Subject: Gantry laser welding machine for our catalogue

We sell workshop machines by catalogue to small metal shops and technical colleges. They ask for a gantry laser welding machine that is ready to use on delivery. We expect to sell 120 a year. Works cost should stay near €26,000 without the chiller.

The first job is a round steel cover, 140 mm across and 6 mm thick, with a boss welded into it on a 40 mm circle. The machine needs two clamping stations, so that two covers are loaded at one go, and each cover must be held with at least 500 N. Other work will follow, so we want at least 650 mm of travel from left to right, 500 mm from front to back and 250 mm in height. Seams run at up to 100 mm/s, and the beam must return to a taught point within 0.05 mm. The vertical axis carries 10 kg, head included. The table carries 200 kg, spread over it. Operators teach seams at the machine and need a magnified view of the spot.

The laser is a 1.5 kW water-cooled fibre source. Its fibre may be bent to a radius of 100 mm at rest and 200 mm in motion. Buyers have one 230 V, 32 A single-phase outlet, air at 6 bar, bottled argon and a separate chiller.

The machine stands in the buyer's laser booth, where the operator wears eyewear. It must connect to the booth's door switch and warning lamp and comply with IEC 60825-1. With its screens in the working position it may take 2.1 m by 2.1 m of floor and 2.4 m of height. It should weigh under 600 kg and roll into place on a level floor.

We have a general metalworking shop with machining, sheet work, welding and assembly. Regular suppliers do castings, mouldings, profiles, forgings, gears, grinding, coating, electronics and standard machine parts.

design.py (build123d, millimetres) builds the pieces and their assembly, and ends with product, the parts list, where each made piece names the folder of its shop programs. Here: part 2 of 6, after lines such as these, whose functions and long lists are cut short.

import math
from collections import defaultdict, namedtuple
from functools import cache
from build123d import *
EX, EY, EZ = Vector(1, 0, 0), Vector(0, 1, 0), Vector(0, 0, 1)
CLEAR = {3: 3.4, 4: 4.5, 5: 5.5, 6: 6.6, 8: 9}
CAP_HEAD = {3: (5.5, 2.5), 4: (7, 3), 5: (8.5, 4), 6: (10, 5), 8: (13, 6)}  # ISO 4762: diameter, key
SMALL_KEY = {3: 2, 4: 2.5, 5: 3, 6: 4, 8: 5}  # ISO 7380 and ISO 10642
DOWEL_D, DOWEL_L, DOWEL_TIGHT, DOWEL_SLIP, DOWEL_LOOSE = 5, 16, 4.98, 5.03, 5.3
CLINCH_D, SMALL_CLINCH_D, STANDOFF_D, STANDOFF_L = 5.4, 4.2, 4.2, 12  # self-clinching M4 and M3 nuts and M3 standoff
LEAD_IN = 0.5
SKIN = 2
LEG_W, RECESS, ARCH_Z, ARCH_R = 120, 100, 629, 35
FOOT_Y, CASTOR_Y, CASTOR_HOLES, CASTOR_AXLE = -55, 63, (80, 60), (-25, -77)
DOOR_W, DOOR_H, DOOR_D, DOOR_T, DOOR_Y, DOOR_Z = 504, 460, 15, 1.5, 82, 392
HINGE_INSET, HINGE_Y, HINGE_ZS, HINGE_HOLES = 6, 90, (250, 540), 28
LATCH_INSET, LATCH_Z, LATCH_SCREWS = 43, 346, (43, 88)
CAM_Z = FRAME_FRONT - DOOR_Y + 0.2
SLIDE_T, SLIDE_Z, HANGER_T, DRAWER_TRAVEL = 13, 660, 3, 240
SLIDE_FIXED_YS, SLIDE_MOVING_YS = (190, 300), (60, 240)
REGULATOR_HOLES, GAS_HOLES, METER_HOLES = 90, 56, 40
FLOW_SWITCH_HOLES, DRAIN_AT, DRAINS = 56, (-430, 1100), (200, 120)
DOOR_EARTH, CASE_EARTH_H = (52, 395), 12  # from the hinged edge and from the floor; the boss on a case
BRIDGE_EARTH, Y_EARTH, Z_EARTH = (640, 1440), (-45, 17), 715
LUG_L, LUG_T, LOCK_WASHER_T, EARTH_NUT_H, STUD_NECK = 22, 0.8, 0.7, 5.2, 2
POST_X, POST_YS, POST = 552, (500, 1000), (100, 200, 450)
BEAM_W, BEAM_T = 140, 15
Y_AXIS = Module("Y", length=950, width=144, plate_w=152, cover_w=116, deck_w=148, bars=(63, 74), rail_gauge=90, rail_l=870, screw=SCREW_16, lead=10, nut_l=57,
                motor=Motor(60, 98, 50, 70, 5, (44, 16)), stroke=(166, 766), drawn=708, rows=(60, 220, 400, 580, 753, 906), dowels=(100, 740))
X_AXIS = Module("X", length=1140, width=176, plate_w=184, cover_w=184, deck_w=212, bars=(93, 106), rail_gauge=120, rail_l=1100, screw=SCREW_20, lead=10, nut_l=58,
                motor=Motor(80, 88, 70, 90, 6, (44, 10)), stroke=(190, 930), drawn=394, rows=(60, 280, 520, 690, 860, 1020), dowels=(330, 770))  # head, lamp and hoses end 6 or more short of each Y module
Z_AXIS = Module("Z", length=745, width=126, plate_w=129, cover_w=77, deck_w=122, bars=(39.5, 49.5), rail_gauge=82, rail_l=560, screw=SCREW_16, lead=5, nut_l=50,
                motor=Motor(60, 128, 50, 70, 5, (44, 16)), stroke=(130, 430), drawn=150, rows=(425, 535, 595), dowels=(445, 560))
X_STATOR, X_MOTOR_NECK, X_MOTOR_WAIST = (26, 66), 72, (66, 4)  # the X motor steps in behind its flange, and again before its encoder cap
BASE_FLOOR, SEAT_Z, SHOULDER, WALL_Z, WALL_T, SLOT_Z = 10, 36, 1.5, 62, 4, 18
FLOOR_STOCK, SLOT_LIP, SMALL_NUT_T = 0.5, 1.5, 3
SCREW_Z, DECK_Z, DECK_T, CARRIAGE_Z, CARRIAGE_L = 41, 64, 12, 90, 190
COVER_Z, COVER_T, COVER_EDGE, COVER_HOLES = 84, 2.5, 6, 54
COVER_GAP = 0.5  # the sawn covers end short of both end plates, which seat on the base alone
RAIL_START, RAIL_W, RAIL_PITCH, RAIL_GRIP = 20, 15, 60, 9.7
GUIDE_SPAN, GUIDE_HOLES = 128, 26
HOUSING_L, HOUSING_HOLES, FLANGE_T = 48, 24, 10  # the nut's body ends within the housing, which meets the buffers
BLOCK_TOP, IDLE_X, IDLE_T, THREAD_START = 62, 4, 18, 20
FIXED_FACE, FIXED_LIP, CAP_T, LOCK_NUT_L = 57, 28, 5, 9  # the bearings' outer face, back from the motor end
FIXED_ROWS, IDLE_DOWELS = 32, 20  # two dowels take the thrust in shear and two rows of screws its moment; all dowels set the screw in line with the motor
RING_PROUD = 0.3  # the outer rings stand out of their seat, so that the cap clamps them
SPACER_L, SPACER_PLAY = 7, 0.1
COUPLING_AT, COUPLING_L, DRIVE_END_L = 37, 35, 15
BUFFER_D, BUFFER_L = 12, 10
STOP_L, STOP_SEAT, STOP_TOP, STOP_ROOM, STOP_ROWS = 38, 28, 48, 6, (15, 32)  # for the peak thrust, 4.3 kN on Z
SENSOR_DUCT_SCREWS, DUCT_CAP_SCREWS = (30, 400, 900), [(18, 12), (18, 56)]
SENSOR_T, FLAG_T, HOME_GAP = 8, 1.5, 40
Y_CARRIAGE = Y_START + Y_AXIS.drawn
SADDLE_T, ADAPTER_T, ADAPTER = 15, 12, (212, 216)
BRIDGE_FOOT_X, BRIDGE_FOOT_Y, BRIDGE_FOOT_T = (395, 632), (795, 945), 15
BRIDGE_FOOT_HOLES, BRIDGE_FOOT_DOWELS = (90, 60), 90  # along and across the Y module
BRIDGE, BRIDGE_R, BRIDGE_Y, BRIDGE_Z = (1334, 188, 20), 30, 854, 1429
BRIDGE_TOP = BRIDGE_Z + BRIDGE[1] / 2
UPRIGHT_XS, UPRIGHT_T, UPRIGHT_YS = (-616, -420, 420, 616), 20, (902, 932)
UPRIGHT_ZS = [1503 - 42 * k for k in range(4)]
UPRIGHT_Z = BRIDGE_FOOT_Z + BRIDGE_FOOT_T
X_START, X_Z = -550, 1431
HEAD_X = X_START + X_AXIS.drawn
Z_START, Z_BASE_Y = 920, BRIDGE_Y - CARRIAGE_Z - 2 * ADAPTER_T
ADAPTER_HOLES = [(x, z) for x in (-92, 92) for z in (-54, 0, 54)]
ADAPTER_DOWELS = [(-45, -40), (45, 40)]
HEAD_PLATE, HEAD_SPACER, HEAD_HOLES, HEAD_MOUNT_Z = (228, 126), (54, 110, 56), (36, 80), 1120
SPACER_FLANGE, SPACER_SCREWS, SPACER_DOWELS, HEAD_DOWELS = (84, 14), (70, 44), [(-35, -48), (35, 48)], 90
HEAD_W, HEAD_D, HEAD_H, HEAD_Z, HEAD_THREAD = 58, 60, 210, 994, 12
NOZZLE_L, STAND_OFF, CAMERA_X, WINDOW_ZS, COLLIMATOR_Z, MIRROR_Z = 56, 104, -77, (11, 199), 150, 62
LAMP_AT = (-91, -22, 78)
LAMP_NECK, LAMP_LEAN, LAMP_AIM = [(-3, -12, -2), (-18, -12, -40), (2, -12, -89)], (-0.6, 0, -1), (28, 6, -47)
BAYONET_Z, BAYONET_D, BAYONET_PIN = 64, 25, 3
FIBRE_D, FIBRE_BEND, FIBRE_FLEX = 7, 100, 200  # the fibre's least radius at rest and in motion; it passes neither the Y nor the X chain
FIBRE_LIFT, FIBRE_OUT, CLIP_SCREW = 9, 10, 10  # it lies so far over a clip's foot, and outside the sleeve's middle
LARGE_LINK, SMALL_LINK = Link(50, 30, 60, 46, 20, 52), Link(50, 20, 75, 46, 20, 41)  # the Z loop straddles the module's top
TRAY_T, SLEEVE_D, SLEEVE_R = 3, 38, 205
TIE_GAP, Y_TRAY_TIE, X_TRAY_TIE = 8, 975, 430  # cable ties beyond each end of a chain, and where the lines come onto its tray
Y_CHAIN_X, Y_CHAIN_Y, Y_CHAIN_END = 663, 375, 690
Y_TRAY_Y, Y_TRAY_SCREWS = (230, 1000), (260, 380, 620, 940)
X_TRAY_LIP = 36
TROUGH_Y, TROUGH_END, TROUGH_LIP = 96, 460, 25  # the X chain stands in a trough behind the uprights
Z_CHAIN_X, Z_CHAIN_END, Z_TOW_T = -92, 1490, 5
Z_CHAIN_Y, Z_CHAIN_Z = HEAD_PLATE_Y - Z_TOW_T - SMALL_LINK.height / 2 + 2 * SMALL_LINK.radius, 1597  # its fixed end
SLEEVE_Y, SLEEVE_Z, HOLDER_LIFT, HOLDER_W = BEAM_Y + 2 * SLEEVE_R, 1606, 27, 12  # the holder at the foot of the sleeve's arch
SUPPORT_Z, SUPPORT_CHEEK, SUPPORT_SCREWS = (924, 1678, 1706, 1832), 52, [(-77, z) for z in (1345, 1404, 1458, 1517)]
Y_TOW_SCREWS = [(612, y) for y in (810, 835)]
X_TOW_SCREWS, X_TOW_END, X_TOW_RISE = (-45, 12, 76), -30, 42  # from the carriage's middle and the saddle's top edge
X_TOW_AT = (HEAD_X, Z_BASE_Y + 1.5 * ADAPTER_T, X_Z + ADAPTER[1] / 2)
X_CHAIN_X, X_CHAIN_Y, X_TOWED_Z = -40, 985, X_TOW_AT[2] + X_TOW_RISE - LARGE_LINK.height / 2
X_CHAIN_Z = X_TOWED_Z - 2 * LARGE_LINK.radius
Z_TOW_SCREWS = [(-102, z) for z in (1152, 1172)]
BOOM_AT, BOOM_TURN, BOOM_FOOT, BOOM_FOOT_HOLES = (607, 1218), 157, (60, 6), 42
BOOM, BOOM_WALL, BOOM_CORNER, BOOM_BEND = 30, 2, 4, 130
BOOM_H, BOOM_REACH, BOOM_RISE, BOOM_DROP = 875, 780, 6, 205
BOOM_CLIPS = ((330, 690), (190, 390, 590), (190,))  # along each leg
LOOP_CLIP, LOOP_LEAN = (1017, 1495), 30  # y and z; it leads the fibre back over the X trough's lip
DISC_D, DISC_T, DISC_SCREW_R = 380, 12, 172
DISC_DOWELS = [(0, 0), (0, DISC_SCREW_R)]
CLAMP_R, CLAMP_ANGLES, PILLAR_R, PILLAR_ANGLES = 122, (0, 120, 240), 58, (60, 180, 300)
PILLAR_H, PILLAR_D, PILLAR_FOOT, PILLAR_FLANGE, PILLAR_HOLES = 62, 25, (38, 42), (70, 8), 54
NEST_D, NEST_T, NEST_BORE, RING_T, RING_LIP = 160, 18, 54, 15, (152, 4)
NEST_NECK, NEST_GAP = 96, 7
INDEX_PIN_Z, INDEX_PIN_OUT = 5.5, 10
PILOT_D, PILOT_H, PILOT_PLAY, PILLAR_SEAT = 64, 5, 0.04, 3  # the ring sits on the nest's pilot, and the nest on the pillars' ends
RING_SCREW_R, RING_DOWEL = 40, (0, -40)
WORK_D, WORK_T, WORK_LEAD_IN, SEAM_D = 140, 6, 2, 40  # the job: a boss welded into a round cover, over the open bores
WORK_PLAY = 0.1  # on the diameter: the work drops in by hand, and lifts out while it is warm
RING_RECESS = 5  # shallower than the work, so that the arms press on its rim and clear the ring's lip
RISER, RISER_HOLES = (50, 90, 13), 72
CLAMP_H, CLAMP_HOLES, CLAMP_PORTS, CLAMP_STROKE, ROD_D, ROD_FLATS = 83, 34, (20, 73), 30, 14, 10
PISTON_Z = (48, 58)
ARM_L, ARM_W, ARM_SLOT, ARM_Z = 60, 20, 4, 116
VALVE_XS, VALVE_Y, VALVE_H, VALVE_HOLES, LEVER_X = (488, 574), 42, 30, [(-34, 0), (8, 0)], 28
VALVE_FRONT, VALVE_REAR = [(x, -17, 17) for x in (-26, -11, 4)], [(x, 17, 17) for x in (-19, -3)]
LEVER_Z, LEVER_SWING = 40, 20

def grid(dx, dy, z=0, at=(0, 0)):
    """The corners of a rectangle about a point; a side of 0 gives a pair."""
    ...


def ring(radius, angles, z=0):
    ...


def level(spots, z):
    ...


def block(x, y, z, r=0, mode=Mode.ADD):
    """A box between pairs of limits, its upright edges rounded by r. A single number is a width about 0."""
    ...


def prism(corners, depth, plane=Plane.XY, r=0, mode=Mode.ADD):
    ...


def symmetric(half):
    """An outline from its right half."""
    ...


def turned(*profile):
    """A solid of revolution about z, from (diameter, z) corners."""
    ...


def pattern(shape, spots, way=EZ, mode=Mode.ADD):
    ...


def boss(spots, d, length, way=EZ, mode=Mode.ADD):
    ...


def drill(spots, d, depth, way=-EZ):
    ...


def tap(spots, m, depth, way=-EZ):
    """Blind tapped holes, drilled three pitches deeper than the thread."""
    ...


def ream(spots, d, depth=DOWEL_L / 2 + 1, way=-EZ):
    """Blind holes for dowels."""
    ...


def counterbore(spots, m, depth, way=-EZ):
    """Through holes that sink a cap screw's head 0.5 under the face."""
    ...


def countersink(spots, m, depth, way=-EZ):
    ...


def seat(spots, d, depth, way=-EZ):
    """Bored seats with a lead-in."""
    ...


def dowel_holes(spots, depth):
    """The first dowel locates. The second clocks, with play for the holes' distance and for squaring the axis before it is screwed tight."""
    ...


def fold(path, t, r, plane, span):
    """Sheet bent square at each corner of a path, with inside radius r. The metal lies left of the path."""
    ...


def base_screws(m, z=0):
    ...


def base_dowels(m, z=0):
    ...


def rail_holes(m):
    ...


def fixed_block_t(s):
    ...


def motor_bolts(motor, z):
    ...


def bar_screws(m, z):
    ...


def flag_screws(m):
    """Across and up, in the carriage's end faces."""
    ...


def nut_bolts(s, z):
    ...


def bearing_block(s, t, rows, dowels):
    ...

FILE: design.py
def fixed_block(s):
    with BuildPart() as support:
        bearing_block(s, fixed_block_t(s), FIXED_ROWS, s.block_holes)
        seat([(0, 0, 0)], s.bearing_d, 2 * s.bearing_w - RING_PROUD)
        drill([(0, 0, 0)], s.bearing_d - 4, fixed_block_t(s))
        tap(grid(s.cap_holes, s.cap_holes), 4, 9)
    return support.part


def idle_block(s):
    with BuildPart() as support:
        bearing_block(s, IDLE_T, 0, IDLE_DOWELS)
        seat([(0, 0, 0)], s.tail_bearing_d, IDLE_X + IDLE_T - THREAD_START + s.bearing_w + 0.5)  # the ring floats by 0.5
        drill([(0, 0, 0)], s.tail_bearing_d - 4, IDLE_T)
    return support.part


def bearing_cap(s):
    with BuildPart() as cap:
        block(s.cap_holes + 11, s.cap_holes + 11, (0, CAP_T), 4)
        drill([(0, 0, CAP_T)], s.bearing_d - 4, CAP_T)
        drill(grid(s.cap_holes, s.cap_holes, CAP_T), CLEAR[4], CAP_T)
    return cap.part


def spacer_profile(s):
    outside = s.journal + 5
    return [(outside - 0.6, SPACER_L), (outside, SPACER_L - 0.3), (outside, 0)]


def bearing_spacer(s):
    inside = s.journal + SPACER_PLAY
    with BuildPart() as spacer:
        add(turned((inside, SPACER_L), *spacer_profile(s), (inside, 0)))
    return spacer.part


def stop_block(s):
    top = STOP_TOP - SCREW_Z
    with BuildPart() as stop:
        block(s.stop_holes + BUFFER_D, (BASE_FLOOR - SCREW_Z, top), (-STOP_L, 0))
        block(s.d + STOP_ROOM, (STOP_SEAT - SCREW_Z, top), (-STOP_L, 0), mode=Mode.SUBTRACT)
        tap(grid(s.stop_holes, 0), 4, 7.5)
        drill([p for row in STOP_ROWS for p in grid(s.stop_holes, 0, -row, (0, top))], CLEAR[5], STOP_TOP - BASE_FLOOR, -EY)
    return stop.part


def sensor_flag(m):
    """Drawn from the module's side wall, on the carriage's end face."""
    holes = [(y - m.width / 2, z) for y, z in flag_screws(m)]
    inner, outer = min(y for y, _ in holes) - 5, SENSOR_T + 1.5 + FLAG_T
    low, top = (COVER_Z - 1, CARRIAGE_Z) if m is Z_AXIS else (DECK_Z, DECK_Z + DECK_T)
    with BuildPart() as flag:
        fold([(0, inner), (0, outer), (-20, outer)], FLAG_T, FLAG_T, Plane.XY, (low, top))
        block((-20, -6), (outer - FLAG_T, outer), (30, low))
        if m is Z_AXIS:
            block((-FLAG_T, 0), (inner, inner + 10), (73, low))
        drill([(0, y, z) for y, z in holes], CLEAR[3], FLAG_T, -EX)
    return flag.part


def make_sensor_duct():
    """Guards the left module's sensors. Its foot is screwed to the side beam's edge, and it ends short of the motor plate."""
    edge = (BEAM_W - Y_AXIS.width) / 2
    with BuildPart() as duct:
        prism([(edge, -13), (edge + 5, -13), (edge + 5, 7), (24, 7), (24, 61), (14, 61), (14, 51), (21, 51), (21, 17), (14, 17), (14, 10), (0, 10), (0, 0), (edge, 0)],
              Y_AXIS.length - 2 * COVER_GAP, Plane.YZ)
        drill([(x, edge + 5, -BEAM_T / 2) for x in SENSOR_DUCT_SCREWS], CLEAR[4], 5, -EY)
        tap([(0, y, z) for y, z in DUCT_CAP_SCREWS], 3, 9, EX)
    return duct.part


def make_duct_cap():
    with BuildPart() as cap:
        block(((Y_AXIS.plate_w - Y_AXIS.width) / 2 + 0.5, 26), (7, 62), (0, TRAY_T), 2)
        drill(level(DUCT_CAP_SCREWS, TRAY_T), CLEAR[3], TRAY_T)
    return cap.part


# ---------------------------------------------------------------- Bridge, adapters and head bracket

def saddle(m, length, width, t):
    block(length, width, (0, t), 3)
    counterbore(bar_screws(m, t), 5, t)
    dowel_holes(grid(0, sum(m.bars), t), t)


def make_y_saddle():
    with BuildPart() as plate:
        saddle(Y_AXIS, CARRIAGE_L, Y_AXIS.deck_w + 2, SADDLE_T)
        drill(grid(*BRIDGE_FOOT_HOLES, SADDLE_T), 8, SADDLE_T)
        drill(grid(BRIDGE_FOOT_DOWELS, 0, SADDLE_T), DOWEL_TIGHT, SADDLE_T)
    return plate.part


def bridge_foot():
    """The right foot, about the middle of its Y carriage. A spanner reaches its hexagon screws under the X module, to square the gantry."""
    t = BRIDGE_FOOT_T
    block(tuple(x - POST_X for x in BRIDGE_FOOT_X), tuple(y - Y_CARRIAGE for y in BRIDGE_FOOT_Y), (0, t), 3)
    drill(grid(*reversed(BRIDGE_FOOT_HOLES), t), CLEAR[8], t)
    counterbore([(x - POST_X, y - Y_CARRIAGE, 0) for x in UPRIGHT_XS[2:] for y in UPRIGHT_YS], 8, t, EZ)


def make_right_bridge_foot():
    """It has no dowels, so that it finds the gauge of the Y modules before it is screwed tight."""
    with BuildPart() as foot:
        bridge_foot()
        drill([(x - POST_X, y - Y_CARRIAGE, BRIDGE_FOOT_T) for x, y in Y_TOW_SCREWS], 5, BRIDGE_FOOT_T)
    return foot.part


def make_left_bridge_foot():
    with BuildPart() as foot:
        bridge_foot()
        dowel_holes(grid(0, BRIDGE_FOOT_DOWELS, BRIDGE_FOOT_T), BRIDGE_FOOT_T)
        mirror(about=Plane.YZ, mode=Mode.REPLACE)
    return foot.part


def make_bridge_upright():
    front = BRIDGE_Y + BRIDGE[2]
    height = BRIDGE_TOP - UPRIGHT_Z
    with BuildPart() as upright:
        block(UPRIGHT_T, (0, BRIDGE_FOOT_Y[1] - front), (0, height))
        tap([(0, 0, z - UPRIGHT_Z) for z in UPRIGHT_ZS], 6, 14, EY)
        tap([(0, y - front, 0) for y in UPRIGHT_YS], 8, 22, EZ)
        tap([(0, y - front, height) for y in UPRIGHT_YS], 5, 12)
    return upright.part


def bridge_screws(z):
    return [(x, height - BRIDGE_Z, z) for x in UPRIGHT_XS for height in UPRIGHT_ZS]


def make_bridge_plate():
    length, height, t = BRIDGE
    with BuildPart() as plate:
        block(length, height, (-t, 0), BRIDGE_R)
        countersink(bridge_screws(0), 6, t)  # too long for the mill, so not counterbored
        drill([(BRIDGE_EARTH[0], BRIDGE_EARTH[1] - BRIDGE_Z, 0)], 6, t)
        with Locations((X_START, X_Z - BRIDGE_Z)):
            drill(base_screws(X_AXIS), 6, t)
            drill(base_dowels(X_AXIS), DOWEL_TIGHT, t)
    return plate.part


def make_x_saddle():
    with BuildPart() as plate:
        saddle(X_AXIS, *ADAPTER, ADAPTER_T)
        drill(level(ADAPTER_HOLES, ADAPTER_T), 6, ADAPTER_T)
        drill(level(ADAPTER_DOWELS, ADAPTER_T), DOWEL_TIGHT, ADAPTER_T)
        tap([(x, ADAPTER[1] / 2, ADAPTER_T / 2) for x in X_TOW_SCREWS], 4, 10, -EY)
    return plate.part


def make_z_back_plate():
    with BuildPart() as plate:
        block(*ADAPTER, (-ADAPTER_T, 0), 3)
        counterbore(level(ADAPTER_HOLES, 0), 6, ADAPTER_T)
        dowel_holes(level(ADAPTER_DOWELS, 0), ADAPTER_T)
        drill([(x - HEAD_X, z - X_Z, 0) for x, z in SUPPORT_SCREWS], 4, ADAPTER_T)
        with Locations(Pos(0, Z_START - X_Z) * Rot(0, 0, 90)):
            drill(base_screws(Z_AXIS), 6, ADAPTER_T)
            drill(base_dowels(Z_AXIS), DOWEL_TIGHT, ADAPTER_T)
    return plate.part


def make_head_plate():
    middle = Z_START + Z_AXIS.drawn
    with BuildPart() as plate:
        saddle(Z_AXIS, *HEAD_PLATE, ADAPTER_T)
        with Locations(Pos(HEAD_MOUNT_Z - middle, 0) * Rot(0, 0, -90)):
            drill(grid(*SPACER_SCREWS, ADAPTER_T), 5, ADAPTER_T)
            drill(level(SPACER_DOWELS, ADAPTER_T), DOWEL_TIGHT, ADAPTER_T)
        drill([(z - middle, HEAD_X - x, ADAPTER_T) for x, z in Z_TOW_SCREWS], 5, ADAPTER_T)
    return plate.part


def make_head_spacer():
    """It stays on the head, which comes off closed by the four screws in its flanges and goes back on two dowels."""
    (w, h, t), (flange_w, flange_t) = HEAD_SPACER, SPACER_FLANGE
    with BuildPart() as spacer:
        block(flange_w, h, (0, flange_t), 3)
        block(w, h, (flange_t, t))
        counterbore(grid(*HEAD_HOLES), 6, t, EZ)
        ream(grid(0, HEAD_DOWELS, t), DOWEL_TIGHT)
        drill(grid(*SPACER_SCREWS, flange_t), CLEAR[5], flange_t)
        drill(level(SPACER_DOWELS, flange_t), DOWEL_SLIP, flange_t)
    return spacer.part


# ---------------------------------------------------------------- Chain trays and tow brackets

def make_y_chain_tray():
    """Drawn from the foot of the right module's outer wall."""
    middle = Y_CHAIN_X - POST_X - Y_AXIS.width / 2
    width = middle + LARGE_LINK.width / 2 + 2 * TRAY_T + 1
    with BuildPart() as tray:
        fold([(0, 25), (0, 0), (width, 0), (width, 15)], TRAY_T, TRAY_T + 1, Plane.XZ, (-Y_TRAY_Y[1], -Y_TRAY_Y[0]))
        block((0, 12), (400, 510), (0, 25), mode=Mode.SUBTRACT)  # room for two sensors
        drill([(0, y, SLOT_Z) for y in Y_TRAY_SCREWS], CLEAR[3], TRAY_T, EX)
        drill(grid(LARGE_LINK.holes, 0, TRAY_T, (middle, Y_CHAIN_Y - LARGE_LINK.pitch / 2)), CLEAR[3], TRAY_T)
        drill([(middle, y, TRAY_T) for y in (Y_CHAIN_Y + TIE_GAP, Y_TRAY_TIE)], 3, TRAY_T)
    return tray.part


def make_y_tow_plate():
    link, (x, first), (_, last) = Y_CHAIN_END + LARGE_LINK.pitch / 2, *Y_TOW_SCREWS
    left = x - Y_CHAIN_X - 12
    with BuildPart() as plate:
        prism([(-18, -10), (18, -10), (18, last - link + 10), (left, last - link + 10), (left, first - link - 20), (-18, 20)], TRAY_T, r=3)
        drill(grid(LARGE_LINK.holes, 0, TRAY_T), CLEAR[3], TRAY_T)
        drill([(0, LARGE_LINK.pitch / 2 + TIE_GAP, TRAY_T)], 3, TRAY_T)
        drill([(x - Y_CHAIN_X, y - link, TRAY_T) for x, y in Y_TOW_SCREWS], CLEAR[5], TRAY_T)
    return plate.part


def x_tray_screws(z):
    return [(x, y - BRIDGE_Y, z) for x in UPRIGHT_XS[1:3] for y in UPRIGHT_YS]


def make_x_chain_tray():
    """Lies on the bridge and steps down behind the uprights, where the chain stands upright in its trough."""
    t, middle, floor = TRAY_T, X_CHAIN_Y - BRIDGE_Y, X_CHAIN_Z - LARGE_LINK.height / 2 - BRIDGE_TOP
    deck, back = BRIDGE_FOOT_Y[1] - BRIDGE_Y - t, middle + LARGE_LINK.width / 2 + 3 * t
    with BuildPart() as tray:
        fold([(0, X_TRAY_LIP), (0, 0), (deck, 0)], t, t + 1, Plane.YZ, (X_START, X_START + X_AXIS.length))
        fold([(deck, 0), (TROUGH_Y, 0), (TROUGH_Y, floor - t), (back, floor - t), (back, floor + TROUGH_LIP)], t, t + 1, Plane.YZ, (X_START, TROUGH_END))
        drill(x_tray_screws(t), CLEAR[5], t)
        drill(grid(0, LARGE_LINK.holes, floor, (X_CHAIN_X - LARGE_LINK.pitch / 2, middle)), CLEAR[3], t)
        drill([(x, middle, floor) for x in (X_CHAIN_X + TIE_GAP, X_TRAY_TIE)], 3, t)
    return tray.part


def loop_clip():
    return Plane((Z_CHAIN_X - FIBRE_LIFT, *LOOP_CLIP), x_dir=(-EZ).rotate(Axis.X, LOOP_LEAN), z_dir=EX)


def make_x_tow_bracket():
    """Reaches from the X saddle's top edge over the tray and tows the X chain. Its three tabs hold the Z chain, the sleeve and the fibre."""
    t, deck, split, wide, fork = TRAY_T, X_TOW_RISE, 20, 115, 160
    x, y = X_TOW_END - LARGE_LINK.pitch / 2, X_CHAIN_Y - X_TOW_AT[1]
    left, right = x - 9, X_TOW_END + TIE_GAP + 22
    u, v, w = Vector(Z_CHAIN_X, Z_CHAIN_Y + SMALL_LINK.height / 2 + t, Z_CHAIN_Z + SMALL_LINK.pitch / 2) - Vector(X_TOW_AT)
    tab = (u - 20, u + 20)
    holder = Vector(Z_CHAIN_X, SLEEVE_Y - HOLDER_LIFT, SLEEVE_Z) - Vector(X_TOW_AT)
    clip = loop_clip().from_local_coords((0, CLIP_SCREW, 0)) - Vector(X_TOW_AT)
    with BuildPart() as bracket:
        fold([(-8, 0), (v, 0), (v, split)], t, t + 1, Plane.YZ, (left, tab[1]))
        block(tab, (v - t, v), (split, w + 10))
        fold([(v, split), (v, deck), (wide, deck)], t, t + 1, Plane.YZ, (left, tab[0] - 2 * t))
        block((left, tab[1]), (wide, fork), (deck, deck + t))
        fold([(fork, deck), (holder.Y, deck), (holder.Y, holder.Z + 10)], t, t + 1, Plane.YZ, tab)
        block((left, right), (fork, clip.Y + 10), (deck, deck + t))
        fold([(right, deck), (clip.X - t, deck), (clip.X - t, clip.Z - 16)], t, t + 1, Plane.XZ, (-clip.Y - 10, 18 - clip.Y))
        drill([(screw, 0, t) for screw in X_TOW_SCREWS], CLEAR[4], t)
        drill(grid(SMALL_LINK.holes, 0, w, (u, v)), CLEAR[3], t, -EY)
        drill([holder], CLEAR[4], t, -EY)
        drill(grid(0, LARGE_LINK.holes, deck + t, (x, y)), CLEAR[3], t)
        drill([(X_TOW_END + TIE_GAP, y, deck + t)], 3, t)
        drill([clip], 3, t, -EX)
    return bracket.part


def make_cable_support():
    """A channel beside the Z module. Above the module it is wide enough for the chain, and its cheeks guide the sleeve."""
    w, t, (low, wide, web, top) = SMALL_LINK.width / 2 + 2 * TRAY_T + 1, TRAY_T, SUPPORT_Z
    beside = HEAD_X + Z_AXIS.plate_w / 2 + 0.5 - Z_CHAIN_X
    with BuildPart() as support:
        fold([(w, -SUPPORT_CHEEK), (w, 0), (-w, 0), (-w, -SUPPORT_CHEEK)], t, t + 1, Plane.XY, (low, top))
        block((-w, beside), (-SUPPORT_CHEEK, 0), (low, wide), mode=Mode.SUBTRACT)
        block((0, w), (-SUPPORT_CHEEK, -35), (low, wide), mode=Mode.SUBTRACT)
        block(2 * w, (-8, 0), (web, top), mode=Mode.SUBTRACT)
        block((beside, beside + 8), (-t, 0), (1585, 1635), mode=Mode.SUBTRACT)  # way for the sensors' leads
        drill([(x - Z_CHAIN_X, 0, z) for x, z in SUPPORT_SCREWS], CLEAR[4], t, -EY)
    return support.part


def make_z_tow_bar():
    link = Z_CHAIN_END - SMALL_LINK.pitch / 2
    screws = [(x - Z_CHAIN_X, z - link, Z_TOW_T) for x, z in Z_TOW_SCREWS]
    x, low, _ = screws[0]
    with BuildPart() as bar:
        prism([(x - 11, low - 10), (x + 15, low - 10), (x + 15, -40), (20, -15), (20, 10), (x - 11, 10)], Z_TOW_T, r=3)
        drill(screws, CLEAR[5], Z_TOW_T)
        drill(grid(SMALL_LINK.holes, 0, Z_TOW_T), CLEAR[3], Z_TOW_T)
    return bar.part


def boom_corners():
    """Up from its foot, out along x, and down at the tip."""
    tip = Vector(BOOM_REACH, 0, BOOM_H + BOOM_REACH * math.tan(math.radians(BOOM_RISE)))
    return [Vector(), EZ * BOOM_H, tip, tip - EZ * BOOM_DROP]


def boom_clips():
    """The planes of the clips' screws, on the face that lies inside the bends."""
    corners = boom_corners()
    ways = [(b - a).normalized() for a, b in zip(corners, corners[1:])]
    return [Plane(start + way * s + EY.cross(way) * BOOM / 2, x_dir=way, z_dir=EY.cross(way)) for start, way, spots in zip(corners, ways, BOOM_CLIPS) for s in spots]


def make_fibre_boom():
    with BuildPart() as boom:
        with BuildLine():
            FilletPolyline(*boom_corners(), radius=BOOM_BEND)
        with BuildSketch():
            RectangleRounded(BOOM, BOOM, BOOM_CORNER)
            RectangleRounded(BOOM - 2 * BOOM_WALL, BOOM - 2 * BOOM_WALL, BOOM_CORNER - BOOM_WALL, mode=Mode.SUBTRACT)
        sweep()
        for clip in boom_clips():
            drill([clip.origin], 3, 2 * BOOM_WALL, -clip.z_dir)
    return boom.part


def make_boom_foot():
    side, t = BOOM_FOOT
    with BuildPart() as foot:
        block(side, side, (0, t), 8)
        drill(grid(BOOM_FOOT_HOLES, BOOM_FOOT_HOLES, t), CLEAR[6], t)
        drill([(0, 0, t)], 12, t)  # drain for the wash before coating
    return foot.part


# ---------------------------------------------------------------- Fixtures

def around(radius, angles, spots):
    """A hole pattern repeated round the station's centre."""
    return [tuple((Rot(0, 0, a) * Pos(radius + x, y, z)).position) for a in angles for x, y, z in spots]


def make_fixture_disc():
    with BuildPart() as disc:
        add(turned((0, 0), (DISC_D, 0), (DISC_D, DISC_T), (0, DISC_T)))
        drill(ring(DISC_SCREW_R, PILLAR_ANGLES, DISC_T), CLEAR[8], DISC_T)
        dowel_holes(level(DISC_DOWELS, DISC_T), DISC_T)
        drill(ring(PILLAR_R, PILLAR_ANGLES, DISC_T), DOWEL_TIGHT, DISC_T)
        drill(around(CLAMP_R, CLAMP_ANGLES, grid(0, RISER_HOLES, DISC_T)), 6, DISC_T)
        drill(around(PILLAR_R, PILLAR_ANGLES, grid(0, PILLAR_HOLES, DISC_T)), 5, DISC_T)
    return disc.part


def pillar_profile():
    (d, t), (foot, shoulder), end, top = PILLAR_FLANGE, PILLAR_FOOT, PILLAR_D - 2 * PILOT_PLAY, PILLAR_H + PILLAR_SEAT
    return [(end - 2 * LEAD_IN, top), (end, top - LEAD_IN), (end, shoulder), (foot - 3, shoulder), (foot, shoulder - 1.5), (foot, t), (d - 1, t), (d, t - 0.5), (d, 0)]


def make_nest_pillar():
    with BuildPart() as pillar:
        add(turned((0, PILLAR_H + PILLAR_SEAT), *pillar_profile(), (0, 0)))
        tap([(0, 0, PILLAR_H + PILLAR_SEAT)], 8, 18)
        ream([(0, 0, 0)], DOWEL_SLIP, way=EZ)
        drill(grid(0, PILLAR_HOLES, PILLAR_FLANGE[1]), CLEAR[5], PILLAR_FLANGE[1])
    return pillar.part


def nest_profile():
    pilot, top = PILOT_D - 2 * PILOT_PLAY, NEST_T + NEST_GAP
    return [(pilot - 2 * LEAD_IN, top + PILOT_H), (pilot, top + PILOT_H - LEAD_IN), (pilot, top), (NEST_NECK, top), (NEST_NECK, NEST_T),
            (NEST_D - 2 * LEAD_IN, NEST_T), (NEST_D, NEST_T - LEAD_IN), (NEST_D, 0)]


def make_nest():
    top = NEST_T + NEST_GAP
    with BuildPart() as nest:
        add(turned((NEST_BORE, top + PILOT_H), *nest_profile(), (NEST_BORE, 0)))
        drill(ring(PILLAR_R, PILLAR_ANGLES, NEST_T), CLEAR[8], NEST_T)
        seat(ring(PILLAR_R, PILLAR_ANGLES), PILLAR_D, PILLAR_SEAT, EZ)
        drill(ring(RING_SCREW_R, CLAMP_ANGLES, top), 5, top)
        drill([(*RING_DOWEL, top)], DOWEL_TIGHT, top)
    return nest.part


def ring_profile():
    lip, step = RING_LIP[0], RING_T - RING_LIP[1]
    return [(lip - 2 * LEAD_IN, RING_T), (lip, RING_T - LEAD_IN), (lip, step), (NEST_D - 2 * LEAD_IN, step), (NEST_D, step - LEAD_IN), (NEST_D, 0)]


def ring_recess():
    d, funnel, floor = WORK_D + WORK_PLAY, WORK_LEAD_IN / math.tan(math.radians(30)), RING_T - RING_RECESS
    return [(d + 2 * WORK_LEAD_IN, RING_T), (d, RING_T - funnel), (d, floor), (PILOT_D + 2 * LEAD_IN, floor), (PILOT_D, floor - LEAD_IN)]

def make_nest_ring():
    """The work's seat, changed with the job. Its lip centres the work, whose rim stands 1 over the top and reaches 8 under the arms' tips.
    The work is laid in with its mark toward the pin in the ring's edge."""
    with BuildPart() as seat_ring:
        add(turned(*ring_profile(), (PILOT_D + 2 * LEAD_IN, 0), (PILOT_D, LEAD_IN), *reversed(ring_recess())))
        counterbore(ring(RING_SCREW_R, CLAMP_ANGLES, RING_T - RING_RECESS), 5, RING_T)
        drill([(*RING_DOWEL, RING_T)], DOWEL_LOOSE, RING_T)
        ream([(NEST_D / 2, 0, INDEX_PIN_Z)], DOWEL_TIGHT, DOWEL_L - INDEX_PIN_OUT + 0.5, -EX)
    return seat_ring.part


def make_clamp_riser():
    w, length, t = RISER
    with BuildPart() as riser:
        block(w, length, (0, t), 4)
        counterbore(grid(CLAMP_HOLES, CLAMP_HOLES), 5, t, EZ)
        drill(grid(0, RISER_HOLES, t), CLEAR[6], t)
    return riser.part


def make_clamp_arm():
    with BuildPart() as arm:
        block((-12, ARM_L), ARM_W, (0, ARM_W), 2)
        block(ROD_FLATS, ARM_W, (0, ARM_SLOT), mode=Mode.SUBTRACT)  # takes the rod's flats
        counterbore([(0, 0, ARM_W)], 6, ARM_W)
    return arm.part


# ---------------------------------------------------------------- Standard parts

def hexagon(flats, low, high, mode=Mode.ADD):
    prism([p[:2] for p in ring(flats / math.sqrt(3), range(0, 360, 60))], high - low, Plane.XY.offset(low), mode=mode)


def shank(m, length):
    return (0, -length), (0.78 * m, -length), (m, 0.11 * m - length)


def cap_screw(m, length):
    d, key = CAP_HEAD[m]
    with BuildPart() as screw:
        add(turned(*shank(m, length), (m, 0), (d, 0), (d, 0.9 * m), (0.9 * d, m), (0, m)))
        hexagon(key, 0.45 * m, m, Mode.SUBTRACT)
    return screw.part


def button_screw(m, length):
    head = (1.9 if m < 6 else 1.75) * m
    with BuildPart() as screw:
        add(turned(*shank(m, length), (m, 0), (head, 0), (head, 0.1 * m), (1.5 * m, 0.35 * m), (0.85 * m, 0.55 * m), (0, 0.55 * m)))
        hexagon(SMALL_KEY[m], 0.2 * m, m, Mode.SUBTRACT)
    return screw.part


def sunk_screw(m, length):
    with BuildPart() as screw:
        add(turned(*shank(m, length), (m, -0.62 * m), (2.24 * m, 0), (0, 0)))
        hexagon(SMALL_KEY[m], -0.4 * m, 0, Mode.SUBTRACT)
    return screw.part


def nut(m, flats, height):
    with BuildPart() as body:
        hexagon(flats, 0, height)
        drill([(0, 0, height)], m, height)
    return body.part


def sleeve(bore, outside, length):
    with BuildPart() as body:
        add(turned((bore, 0), (outside, 0), (outside, length), (bore, length)))
    return body.part


def round_part(*profile):
    with BuildPart() as body:
        add(turned(*profile))
    return body.part


def dowel(d, length):
    return round_part((0, 0), (0.8 * d, 0), (d, 0.8), (d, length - 0.8), (0.8 * d, length), (0, length))


def make_small_slot_nut():
    with BuildPart() as body:
        block(10, 5.5, (0, SMALL_NUT_T))
        drill([(0, 0, SMALL_NUT_T)], 3, SMALL_NUT_T)
    return body.part


def make_clinch_nut():
    return round_part((4, -0.9), (CLINCH_D, -0.9), (CLINCH_D, 0), (7.9, 0), (7.9, 2), (4, 2))


def make_small_clinch_nut():
    return round_part((3, -0.9), (SMALL_CLINCH_D, -0.9), (SMALL_CLINCH_D, 0), (6.3, 0), (6.3, 1.5), (3, 1.5))


def set_screw(m, length):
    with BuildPart() as screw:
        add(turned(*shank(m, length), (m, 0), (0, 0)))
        hexagon(m / 2, -0.6 * m, 0, Mode.SUBTRACT)
    return screw.part


def make_hex_screw_m8x30():
    with BuildPart() as screw:
        add(turned(*shank(8, 30), (8, 0), (0, 0)))
        hexagon(13, 0, 5.3)
    return screw.part


def make_earth_stud():  # ISO 13918 PT
    return round_part((0, 0), (7.5, 0), (7.5, 1), (5.3, 1), (5.3, STUD_NECK), (6, STUD_NECK), (6, 15.4), (4.8, 16), (0, 16))


# ---------------------------------------------------------------- Guides and drives

def rail_section(play):
    w, waist = RAIL_W / 2 + play, 5.5 + play
    return symmetric([(w, 0), (w, 6.8), (waist, 8.7), (waist, 10.2), (w, 12), (w, 14.2 + play), (w - 0.8, 15 + play)])


def guide_rail(m):
    with BuildPart() as rail:
        prism(rail_section(0), m.rail_l, Plane.YZ)
        with Locations(*[(x, 0, 15) for x in rail_holes(m)]):
            CounterBoreHole(CLEAR[4] / 2, 3.75, 15 - RAIL_GRIP)
    return rail.part


def guide_block():
    top = DECK_Z - SEAT_Z
    with BuildPart() as guide:
        block(39.4, 34, (4.3, top))
        block(61.4, 33, (4.3, top - 1.2))
        prism(rail_section(0.1), 62, Plane.YZ.offset(-31), mode=Mode.SUBTRACT)
        drill(grid(GUIDE_HOLES, GUIDE_HOLES, top), 4, 6)
    return guide.part


def ball_screw(m):
    s = m.screw
    groove, shoulder, step = THREAD_START - s.bearing_w, m.length - FIXED_FACE - 2 * s.bearing_w, m.length - COUPLING_AT
    root, end = circlip_bore(s), step + DRIVE_END_L
    return round_part((0, groove - 3), (s.tail - 1, groove - 3), (s.tail, groove - 2.5), (s.tail, groove - 1.1), (root, groove - 1.1), (root, groove), (s.tail, groove),
                      (s.tail, THREAD_START), (s.d - 1.6, THREAD_START), (s.d, THREAD_START + 0.8), (s.d, shoulder), (s.journal, shoulder), (s.journal, step),
                      (s.drive_end, step), (s.drive_end, end - LEAD_IN), (s.drive_end - 1, end), (0, end))


def ball_nut(m):
    s = m.screw
    with BuildPart() as body:
        add(turned((s.d + 0.4, FLANGE_T), (s.flange_d, FLANGE_T), (s.flange_d, 0), (s.nut_d - 0.02, 0), (s.nut_d - 0.02, FLANGE_T + 0.8 - m.nut_l),
                   (s.nut_d - 1.6, FLANGE_T - m.nut_l), (s.d + 0.4, FLANGE_T - m.nut_l)))
        block(s.flange_d + 2, s.flat, 2 * m.nut_l, mode=Mode.INTERSECT)
        drill(nut_bolts(s, FLANGE_T), CLEAR[s.bolt], FLANGE_T)
    return body.part


def race_d(bore, outside):
    return bore + 0.32 * (outside - bore)


def inner_ring(bore, outside, width):
    return sleeve(bore, race_d(bore, outside), width)


def outer_ring(bore, outside, width):
    """With its balls and seals, which lie 0.3 under the faces."""
    inside, land = race_d(bore, outside) + 0.1, outside - 0.32 * (outside - bore)
    return round_part((inside, 0.3), (land, 0.3), (land, 0), (outside, 0), (outside, width), (land, width), (land, width - 0.3), (inside, width - 0.3))


def circlip_bore(s):
    return {10: 9.6, 15: 14.3}[s.tail]  # DIN 471


def circlip(s):
    with BuildPart() as clip:
        add(sleeve(circlip_bore(s), s.tail + 4, 1))
        block((0, s.tail), 2, (0, 1), mode=Mode.SUBTRACT)
    return clip.part


def lock_nut(s):
    with BuildPart() as body:
        block(s.journal + 7, s.journal + 7, (0, LOCK_NUT_L), 3)
        drill([(0, 0, LOCK_NUT_L)], s.journal, LOCK_NUT_L)
    return body.part


def coupling(s):
    with BuildPart() as body:
        add(turned((s.drive_end, 0), (32, 0), (32, 13), (26, 13), (26, 15), (32, 15), (32, 20), (26, 20), (26, 22), (32, 22), (32, COUPLING_L), (14, COUPLING_L), (14, 16), (s.drive_end, 16)))
        for z in ((0, 11), (COUPLING_L - 11, COUPLING_L)):
            block((0, 17), 1.5, z, mode=Mode.SUBTRACT)
            drill([(11.5, 16, sum(z) / 2)], 6, 10, -EY)
            boss([(11.5, -1, sum(z) / 2)], 3, 2, EY)
            boss([(11.5, 6, sum(z) / 2)], 5.5, 3, EY)
    return body.part


def motor_plugs(motor):
    """Power, then encoder."""
    return [(0, motor.frame / 2 + 12, motor.length - back) for back in motor.plugs]


def motor_cuts(motor):
    """Room for the mounting screws along the corners, and for the rotor."""
    for x, y, _ in motor_bolts(motor, 0):
        block((x - math.copysign(6, x), 2 * x), (y - math.copysign(6, y), 2 * y), (8, motor.length), 5, Mode.SUBTRACT)
    drill(motor_bolts(motor, 8), CLEAR[motor.bolt], 8)
    add(turned((0, -3), (14.1, -3), (14.1, 11.9), (31, 11.9), (31, 52.1), (14.1, 52.1), (14.1, motor.length - 9), (0, motor.length - 9)), mode=Mode.SUBTRACT)


def motor_socket(motor, plug):
    _, y, z = motor_plugs(motor)[plug]
    block(18, (motor.frame / 2 - 2, y), (z - 7, z + 7), 2)


def motor_case(motor):
    joint = min(motor.length - 28, 68)
    with BuildPart() as case:
        block(motor.frame - 2, motor.frame - 2, (0, motor.length), 3)
        for z in ((0, 12), (13, joint), (joint + 1, motor.length)):  # flange, stator and end cap
            block(motor.frame, motor.frame, z, 3)
        chamfer(case.edges().group_by(Axis.Z)[-1], 2)
        boss([(0, -motor.frame / 2, (joint + motor.length) / 2 - 8)], 5.5, 1, -EY)  # the end cap's screw
        boss([(0, 0, -3)], motor.spigot - 0.03, 3)
        for plug in (0, 1):
            motor_socket(motor, plug)
        motor_cuts(motor)
    return case.part


def make_x_motor_flange():
    motor = X_AXIS.motor
    with BuildPart() as flange:
        block(motor.frame, motor.frame, (0, 8), 3)
        block(X_MOTOR_NECK, X_MOTOR_NECK, (8, X_STATOR[0]))
        boss([(0, 0, -3)], motor.spigot - 0.03, 3)
        motor_cuts(motor)
    return flange.part


def make_x_motor():
    motor, (start, end) = X_AXIS.motor, X_STATOR
    with BuildPart() as stator:
        block(motor.frame, motor.frame, X_STATOR)
        chamfer(stator.edges().filter_by(Plane.XY), 1)
        block((motor.frame / 2 - 1, motor.frame / 2), 46, (start + 12, end - 12), mode=Mode.SUBTRACT)  # sunk field for the rating plate
        motor_socket(motor, 0)
        motor_cuts(motor)
    return stator.part


def make_x_encoder_cap():
    motor, start, (waist, gap) = X_AXIS.motor, X_STATOR[1], X_MOTOR_WAIST
    with BuildPart() as cap:
        block(motor.frame, motor.frame, (start + gap, motor.length))
        chamfer(cap.edges().group_by(Axis.Z)[-1], 2)
        block(waist, waist, (start, start + gap))
        motor_socket(motor, 1)
        motor_cuts(motor)
    return cap.part


def motor_rotor(motor):
    return round_part((0, -30), (13, -30), (14, -29.5), (14, 12), (30, 12), (30, 52), (14, 52), (14, motor.length - 10), (0, motor.length - 10))


def make_buffer():
    return round_part((0, -6), (4, -6), (4, 0), (BUFFER_D, 0), (BUFFER_D, BUFFER_L - 1), (BUFFER_D - 2, BUFFER_L), (0, BUFFER_L))


def make_axis_sensor():
    with BuildPart() as sensor:
        block(12, (-6, 22), (0, SENSOR_T), 1)
        drill([(0, 0, SENSOR_T)], CLEAR[3], SENSOR_T)
    return sensor.part


def chain_link(link, anchor=False):
    """Its eyes lie at x = 0 and its pins a pitch on. It swings toward +z until the corners meet, which sets the radius, and its square shoulders keep it from bending back."""
    p, h, w = link.pitch, link.height / 2, link.width / 2
    cut, lobe = h * math.tan(math.radians(link.swing / 2)), 1.3 * h
    with BuildPart() as body:
        prism([(0.3, -h), (p - 0.3, -h), (p - 0.3, 0), (p - cut, h), (cut, h), (0.3, 0)], link.width, Plane.XZ.offset(-w))
        block((0, p), link.width - 10, link.height - 6, mode=Mode.SUBTRACT)
        for s in (-1, 1):
            for y, own, other in ((w - 5, p, 0), (w - 2.4, 0, p)):
                drill([(other, s * (y - 0.1), 0)], lobe + 0.6, 2.6, EY * s)
                boss([(own, s * y, 0)], lobe, 2.4, EY * s)
            drill([(0, s * w, 0)], h / 2 + 0.2, 2.5, EY * -s)
            boss([(p, s * w, 0)], h / 2, 3, EY * -s)
        if anchor:
            drill(grid(0, link.holes, h, (p / 2, 0)), 3, link.height)
    return body.part


def make_cable_tie():
    """On its screw mount, drawn tight round the bundle that runs along x."""
    with BuildPart() as tie:
        block((-5, 15), 10, (0, 2), 2)
        block((6, 14), 10, (2, 3.5))
        with BuildSketch(Plane.YZ.offset(7.6)):
            with Locations((0, LARGE_LINK.height / 2)):
                RectangleRounded(35.6, 24.2, 4.5)
                RectangleRounded(33, 21.6, 3.2, mode=Mode.SUBTRACT)
        extrude(amount=4.8)
        drill([(0, 0, 2)], CLEAR[3], 2)
    return tie.part


def make_fibre_clip():
    """A lined saddle over the fibre, which runs along x. It guides it and does not squeeze it."""
    with BuildPart() as clip:
        prism([(-6, 0), (CLIP_SCREW + 5, 0), (CLIP_SCREW + 5, 2), (6, 2), (6, FIBRE_LIFT), (-6, FIBRE_LIFT)], 10, Plane.YZ.offset(-5))
        boss([(-5, 0, FIBRE_LIFT)], 12, 10, EX)
        drill([(-5, 0, FIBRE_LIFT)], FIBRE_D + 0.2, 10, EX)
        block(10, FIBRE_D - 0.5, (0, FIBRE_LIFT), mode=Mode.SUBTRACT)
        drill([(0, CLIP_SCREW, 2)], CLEAR[3], 2)
    return clip.part


def make_sleeve_holder():
    """Its hinged lid shuts over the sleeve, which runs along x."""
    with BuildPart() as holder:
        block(HOLDER_W, 20, (0, HOLDER_LIFT))
        boss([(-HOLDER_W / 2, 0, HOLDER_LIFT)], SLEEVE_D + 6, HOLDER_W, EX)
        drill([(-HOLDER_W / 2, 0, HOLDER_LIFT)], SLEEVE_D + 0.5, HOLDER_W, EX)
        drill([(0, 0, 0)], 4, 6, EZ)
    return holder.part


def make_boom_plug():
    inside = BOOM - 2 * BOOM_WALL
    with BuildPart() as plug:
        block(inside, inside, (-8, 0), BOOM_CORNER - BOOM_WALL)
        chamfer(plug.edges().group_by(Axis.Z)[0], LEAD_IN)
        block(inside - 4, inside - 4, (-8, 0), 1, Mode.SUBTRACT)
        block(BOOM, BOOM, (0, 3), BOOM_CORNER)
    return plug.part


# ---------------------------------------------------------------- Welding head, about the beam from the body's underside

MIRROR_AT = Pos(0, 0, MIRROR_Z) * Rot(0, 45, 0)


def make_head_body():
    with BuildPart() as body:
        block(HEAD_W, HEAD_D, (0, HEAD_H))
        chamfer(body.edges().filter_by(Axis.Z), 3)
        for z in (24, 118, 184):  # seams between the head's modules
            with BuildSketch(Plane.XY.offset(z)):
                Rectangle(HEAD_W, HEAD_D)
                RectangleRounded(HEAD_W - 1.6, HEAD_D - 1.6, 6, mode=Mode.SUBTRACT)
            extrude(amount=0.8, mode=Mode.SUBTRACT)
        drill([(0, 0, HEAD_H)], 26, HEAD_H)
        drill([(0, 0, MIRROR_Z)], 20, HEAD_W, -EX)
        for z, height in ((WINDOW_ZS[0], 10), (WINDOW_ZS[1], 10), (COLLIMATOR_Z, 22)):
            block(38, (-HEAD_D / 2, 20), (z - height / 2, z + height / 2), mode=Mode.SUBTRACT)
        drill([(0, 0, 36)], 30, 36)
        with Locations(MIRROR_AT * Pos(0, 8, 0)):
            Box(34, HEAD_D - 16, 2, mode=Mode.SUBTRACT)
        drill(head_bolts(), 6, HEAD_THREAD, -EY)
        ream([(0, HEAD_D / 2, HEAD_MOUNT_Z - HEAD_Z + s * HEAD_DOWELS / 2) for s in (-1, 1)], DOWEL_SLIP, way=-EY)
        for z in (178, 160):  # water
            boss([(HEAD_W / 2, 14, z)], 11, 14, EX)
    return body.part


def head_bolts():
    return [(x, HEAD_D / 2, z) for x, z, _ in grid(*HEAD_HOLES, at=(0, HEAD_MOUNT_Z - HEAD_Z))]


def optic_drawer(height, width):
    front = -HEAD_D / 2
    with BuildPart() as drawer:
        block(38, (front, 20), height)
        prism(symmetric([(width / 2, -height / 2 - 2), (width / 2, height / 2 + 2)]), 3, Plane.XZ.offset(-front), 3)
        boss(grid(width - 11, 0, 0, (0, front - 3)), 7, 3, -EY)
        drill([(0, 0, height / 2)], 26, height)
        drill([(0, 0, height / 2)], 30, height / 2)
    return drawer.part


def lens():
    with BuildPart() as glass:
        with BuildSketch(Plane.XZ):
            with BuildLine():
                Polyline((0, 5), (0, 0), (15, 0), (15, 3))
                TangentArc((0, 5), (15, 3), tangent=(1, 0))
            make_face()
        revolve(axis=Axis.Z)
    return glass.part


def make_camera_mirror():
    with BuildPart() as glass:
        Box(34, 28, 2)
    return glass.part


def make_fibre_socket():  # QBH
    with BuildPart() as socket:
        add(turned((20, 0), (42, 0), (42, 33), (38, 33), (38, 36), (44, 36), (44, 54), (40, 56), (40, 72), (34, 75), (21, 75), (20, 74.5)))
        drill([(0, 0, BAYONET_Z + BAYONET_PIN / 2)], BAYONET_D + 1, BAYONET_PIN + 0.2)  # the bayonet's groove and its two ways in
        block(BAYONET_PIN + 0.4, BAYONET_D + 0.6, (BAYONET_Z, 75), mode=Mode.SUBTRACT)
    return socket.part


def make_fibre_plug():
    """The other half of the head's QBH connector, on the end of the source's fibre. A quarter turn hooks its pins in the socket."""
    with BuildPart() as plug:
        add(turned((0, 40), (19, 40), (19.96, 41), (19.96, 75), (28, 75), (28, 92), (20, 96), (16, 104), (0, 104)))
        boss([(-BAYONET_D / 2, 0, BAYONET_Z)], BAYONET_PIN, BAYONET_D, EX)
    return plug.part


def make_nozzle():
    with BuildPart() as nozzle:
        add(turned((26, 0), (44, 0), (44, -30), (41, -33), (32, -33), (32, 1 - NOZZLE_L), (30, -NOZZLE_L), (20, -NOZZLE_L)))
        boss([(0, 20, -16)], 11, 14, EY)  # shield gas
        drill([(0, 34, -16)], 4, 26, -EY)
    return nozzle.part


def make_camera_elbow():
    with BuildPart() as elbow:
        prism([(-HEAD_W / 2, 39), (-70, 39), (-100, 69), (-100, 88), (-HEAD_W / 2, 88)], 44, Plane.XZ.offset(-22))
        slant = Plane((-85, 0, 54), x_dir=EY, z_dir=(-1, 0, -1))
        prism(symmetric([(20, -18), (20, 18)]), 4, slant, 2)  # the mirror's cover and its screws
        boss([slant.from_local_coords(p) for p in grid(30, 26, 4)], 5.5, 3, slant.z_dir)
        drill([(-HEAD_W / 2, 0, MIRROR_Z)], 20, 50, -EX)
        drill([(CAMERA_X, 0, 88)], 18, 28)
        drill([(CAMERA_X, 0, 88)], 25, 6)
        drill([LAMP_AT], 6, 8, EY)
    return elbow.part


def make_camera_lens():  # C-mount
    return round_part((16, -5), (25, -5), (25, 0), (50, 0), (50, 12), (36, 14), (36, 30), (31, 32), (31, 68), (38, 72), (38, 85), (25.4, 85), (25.4, 89), (16, 89))


def make_camera():
    with BuildPart() as camera:
        block(46, 46, (0, 44), 5)
        chamfer(camera.edges().group_by(Axis.Z)[-1], 1.5)
        drill([(0, 0, 0)], 25.4, 12, EZ)
        boss([(-12, 0, 44)], 11, 16)
        boss([(14, 0, 44)], 8, 16)
    return camera.part


def make_gooseneck_lamp():
    with BuildPart() as lamp:
        with BuildLine():
            Spline(*LAMP_NECK, tangents=(LAMP_LEAN, LAMP_AIM))
        with BuildSketch(Plane(LAMP_NECK[0], z_dir=LAMP_LEAN)):
            Circle(4)
        sweep()
        block(14, (-19, 0), (-7, 7), 2)
        boss([(0, 0, 0)], 6, 7, EY)
        pattern(turned((0, -4), (12, -4), (22, 2), (22, 40), (19, 40), (19, 52), (0, 52)), LAMP_NECK[-1:], LAMP_AIM)
    return lamp.part


# ---------------------------------------------------------------- Pneumatics

def clamp_port(k):
    return Plane(((24, 21)[k], 0, CLAMP_PORTS[k]), x_dir=EY, z_dir=EX).location


def make_clamp_cylinder():
    low, high = PISTON_Z[0] - CLAMP_STROKE, PISTON_Z[1] + 0.05
    with BuildPart() as body:
        block(48, 48, (0, 40), 3)
        block(42, 42, (40, CLAMP_H), 5)
        add(turned((0, low), (25, low), (25, high), (ROD_D + 0.1, high), (ROD_D + 0.1, CLAMP_H), (0, CLAMP_H)), mode=Mode.SUBTRACT)
        drill(grid(CLAMP_HOLES, CLAMP_HOLES), 5, 11, EZ)
        drill([clamp_port(k).position for k in (0, 1)], 5, 6, -EX)
    return body.part


def make_clamp_rod():
    low, high = PISTON_Z
    with BuildPart() as rod:
        add(turned((0, low), (24.9, low), (24.9, high), (ROD_D, high), (ROD_D, ARM_Z + ARM_SLOT), (0, ARM_Z + ARM_SLOT)))
        for s in (-1, 1):
            block((s * (ROD_FLATS / 2 - 0.05), s * ROD_D), ROD_D, (ARM_Z - 1, ARM_Z + ARM_SLOT), mode=Mode.SUBTRACT)
        drill([(0, 0, ARM_Z + ARM_SLOT)], 6, 13)
    return rod.part


def make_air_tee():
    with BuildPart() as tee:
        add(turned((0, -4), (5, -4), (5, 0), (8, 0), (8, 13), (0, 13)))
        hexagon(10, 0, 5)
        boss([(-17, 0, 15)], 11, 34, EX)
        drill([(17, 0, 15)], 6, 34, -EX)
        drill([(0, 0, 15)], 2.5, 19)
    return tee.part


def make_silencer():
    with BuildPart() as silencer:
        add(turned((0, -4), (5, -4), (5, 0), (10, 0), (10, 5), (7, 10), (0, 10)))
        hexagon(12, 0, 4)
        hexagon(2, 8, 10, Mode.SUBTRACT)  # turns the throttle needle, which sets the clamps' speed
    return silencer.part


def make_valve_body():
    with BuildPart() as body:
        block((-41, 15), 34, (0, VALVE_H), 1)
        drill(level(VALVE_HOLES, VALVE_H), CLEAR[4], VALVE_H)
        drill(VALVE_FRONT, 5, 5, EY)
        drill(VALVE_REAR, 5, 5, -EY)
    return body.part


def make_valve_head():
    lean = math.tan(math.radians(LEVER_SWING))
    with BuildPart() as head:
        block(26, 34, (-LEVER_Z, VALVE_H - LEVER_Z), 2)
        add(turned((0, -10), (25, -10), (25, 6), (21, 10), (22, 14), (0, 14)))
        prism([(3, -3), (3, 14), (-3.2 - 14 * lean, 14), (-3.2 + 3 * lean, -3)], 8.2, Plane.YZ.offset(-4.1), mode=Mode.SUBTRACT)
        drill([(-8.1, 0, 0)], 10.1, 16.2, EX)
    return head.part


def make_valve_lever():
    with BuildPart() as lever:
        boss([(-8, 0, 0)], 10, 16, EX)
        block(8, 6, (0, 20))
        add(turned((0, 18), (14, 18), (11, 26), (18, 58), (15, 60), (0, 60)))
    return lever.part


def panel_unit(width, height, depth, holes):
    """A body on a two-hole foot."""
    block(holes + 14, 20, (0, 2), 3)
    block(width, height, (0, depth), 3)
    drill(grid(holes, 0, 2), CLEAR[4], 2)


def make_air_regulator():
    with BuildPart() as regulator:
        panel_unit(40, 40, 44, REGULATOR_HOLES)
        pattern(turned((0, -90), (20, -90), (34, -78), (34, -20), (28, -20), (28, 56), (0, 56)), [(0, 0, 24)], EY)
        boss([(0, 0, 44)], 38, 16)
        boss([(-38, 0, 24)], 14, 76, EX)  # inlet, and outlet with a Y fitting for two tubes
    return regulator.part


def make_gas_valve():
    with BuildPart() as valve:
        panel_unit(30, 30, 30, GAS_HOLES)
        block(24, (15, 55), (3, 29), 3)
        boss([(0, 0, -18)], 12, 64)
    return valve.part


def make_gas_flow_meter():
    with BuildPart() as meter:
        panel_unit(26, 110, 28, METER_HOLES)
        boss(grid(0, 84, 28), 12, 14)
    return meter.part


def flow_switch(port):
    """It leads a return line out through the rear panel. Its reed contact is closed while the water flows."""
    with BuildPart() as switch:
        panel_unit(30, 30, 30, FLOW_SWITCH_HOLES)
        block(24, (15, 30), (6, 26), 3)
        boss([(0, 0, -18)], port, 64)
    return switch.part


def bulkhead_union(m, flats, tube):
    with BuildPart() as union:
        add(turned((0, -16), (m, -16), (m, 0), (m - 2, 0), (m - 2, 16), (0, 16)))
        hexagon(flats, 0, 5)
        drill([(0, 0, 16)], tube, 32)
    return union.part


# ---------------------------------------------------------------- Cabinet fittings

def make_levelling_foot():
    with BuildPart() as foot:
        add(turned((0, 8), (100, 8), (100, 20), (92, 25), (36, 36), (28, 42), (16, 44), (16, 150), (0, 150)))
        hexagon(30, 54, 76)
    return foot.part


def make_foot_pad():
    return round_part((0, 0), (94, 0), (98, 2), (98, 8), (0, 8))


def make_castor_fork():
    y, z = CASTOR_AXLE
    with BuildPart() as fork:
        block(105, 85, (-3, 0), 6)
        boss([(0, 0, -14)], 60, 11)
        for x in (-22, 19):
            prism([(16, -13), (-16, -13), (y - 12, z + 5), (y - 8, z - 10), (y + 8, z - 10)], 3, Plane.YZ.offset(x))
        boss([(-27, y, z)], 12, 54, EX)
        drill(grid(*CASTOR_HOLES), 8.4, 3)
    return fork.part


def make_castor_wheel():
    return round_part((12.1, -18.9), (24, -18.9), (24, -16), (68, -16), (75, -11), (75, 11), (68, 16), (24, 16), (24, 18.9), (12.1, 18.9))


def make_hinge_post():
    with BuildPart() as post:
        block(6, (0, RECESS - HINGE_Y), 40)
        boss([(0, 0, -20)], 8, 40)
        block(10, 10, 16, mode=Mode.SUBTRACT)
        boss([(0, 0, -8)], 4, 16)
        drill(hinge_bolts(), 3, 6, -EY)
    return post.part


def hinge_bolts():
    return [(0, RECESS - HINGE_Y, s * HINGE_HOLES / 2) for s in (-1, 1)]


def make_hinge_leaf():
    with BuildPart() as leaf:
        block((-28, 0), (DOOR_Y + DOOR_T - HINGE_Y, -3), 15.8)
        boss([(0, 0, -7.9)], 8, 15.8)
        drill([(0, 0, 8)], 4.1, 16)
    return leaf.part


def make_latch_housing():
    with BuildPart() as housing:
        with BuildSketch():
            with Locations((0, 42)):
                SlotOverall(122, 32, rotation=90)
        extrude(amount=7)
        chamfer(housing.edges().group_by(Axis.Z)[-1], 2)
        block(20, (18, 92), (6, 7), 6, Mode.SUBTRACT)
        boss([(0, 0, -18)], 20, 18)
        drill([(0, 0, 7)], 12.1, 25)
        drill([(0, 0, 7)], 18.2, 3)
        drill([(0, y, 0) for y in LATCH_SCREWS], 4, 5.2, EZ)
    return housing.part


def make_latch_barrel():
    """With its key, ring and spare key."""
    with BuildPart() as barrel:
        add(turned((0, -CAM_Z), (12, -CAM_Z), (12, 4), (18, 4), (18, 9), (0, 9)))
        block(8, 8, (-CAM_Z - 2.8, -CAM_Z))
        drill([(0, 0, -CAM_Z - 2.8)], 4, 10, EZ)
        block(2, 8, (9, 14))
        boss([(-1, 0, 23)], 22, 2, EX)
        with Locations((0, -21, 24)):
            Torus(14, 1)
        boss([(2, -43, 23.3)], 22, 1.4)
        prism([(-1, -50), (6, -50), (6, -74), (3, -82), (-1, -78)], 1.4, Plane.XY.offset(23.3))
    return barrel.part


def make_latch_cam():
    with BuildPart() as cam:
        block((-34, 9), 18, (0, 3), 5)
        block(8.1, 8.1, (0, 3), mode=Mode.SUBTRACT)
        for s in (-1, 1):  # ramps, which draw the door onto its pads
            prism([(2 * s, 3), (10 * s, 3), (10 * s, 0.5)], 20, Plane.YZ.offset(-35), mode=Mode.SUBTRACT)
    return cam.part


def make_door_pad():  # 19 thick when free, and drawn as the shut door squeezes it
    with BuildPart() as pad:
        block(14, (0, RECESS - DOOR_Y - DOOR_T + 0.3), 40)
    return pad.part


def make_slide_outer_rail():
    with BuildPart() as rail:
        prism(symmetric([(17.5, 0), (17.5, 11), (11, 11), (11, 9.5), (14.5, 9.5), (14.5, 3)]), 310, Plane.YZ.offset(10))
        drill([(y, 0, 3) for y in SLIDE_FIXED_YS], 4, 3)
    return rail.part


def make_slide_inner_rail():
    with BuildPart() as rail:
        prism(symmetric([(14.4, 3.2), (14.4, 9.4), (10, 9.4), (10, SLIDE_T)]), 310, Plane.YZ.offset(10))
        drill([(y, 0, SLIDE_T) for y in SLIDE_MOVING_YS], 4, 8)
    return rail.part


def make_keyboard():
    with BuildPart() as keyboard:
        block(440, 135, (0, 14), 6)
        with Locations((0, 0, 17)):
            with GridLocations(19, 19, 22, 6):
                Box(16, 16, 6)
    return keyboard.part


def grommet(hole, bore, grip=SKIN):
    return round_part((bore, -3), (hole + 6, -3), (hole + 6, 0), (hole, 0), (hole, grip), (hole + 3, grip), (hole, grip + 3), (bore, grip + 3))


def cable_gland(m, lead):
    with BuildPart() as gland:
        add(turned((0, -10), (m, -10), (m, 0), (m + 3, 0), (m + 3, 22), (m - 5, 28), (0, 28)))
        hexagon(m + 5, 0, 6)
        drill([(0, 0, 28)], lead, 38)
    return gland.part


def panel_socket(pins):
    with BuildPart() as socket:
        add(turned((0, -14), (16, -14), (16, 0), (19, 0), (19, 2), (15, 2), (15, 10), (12, 10), (12, 3), (0, 3)))
        boss(pins, 1, 5)
        block(1.5, (5, 6.5), (3, 10))  # key
    return socket.part


# ---------------------------------------------------------------- Electrical units

def case_earth(size):
    return size[0] / 2 - 30, size[1] / 2 - 90, size[2] + CASE_EARTH_H
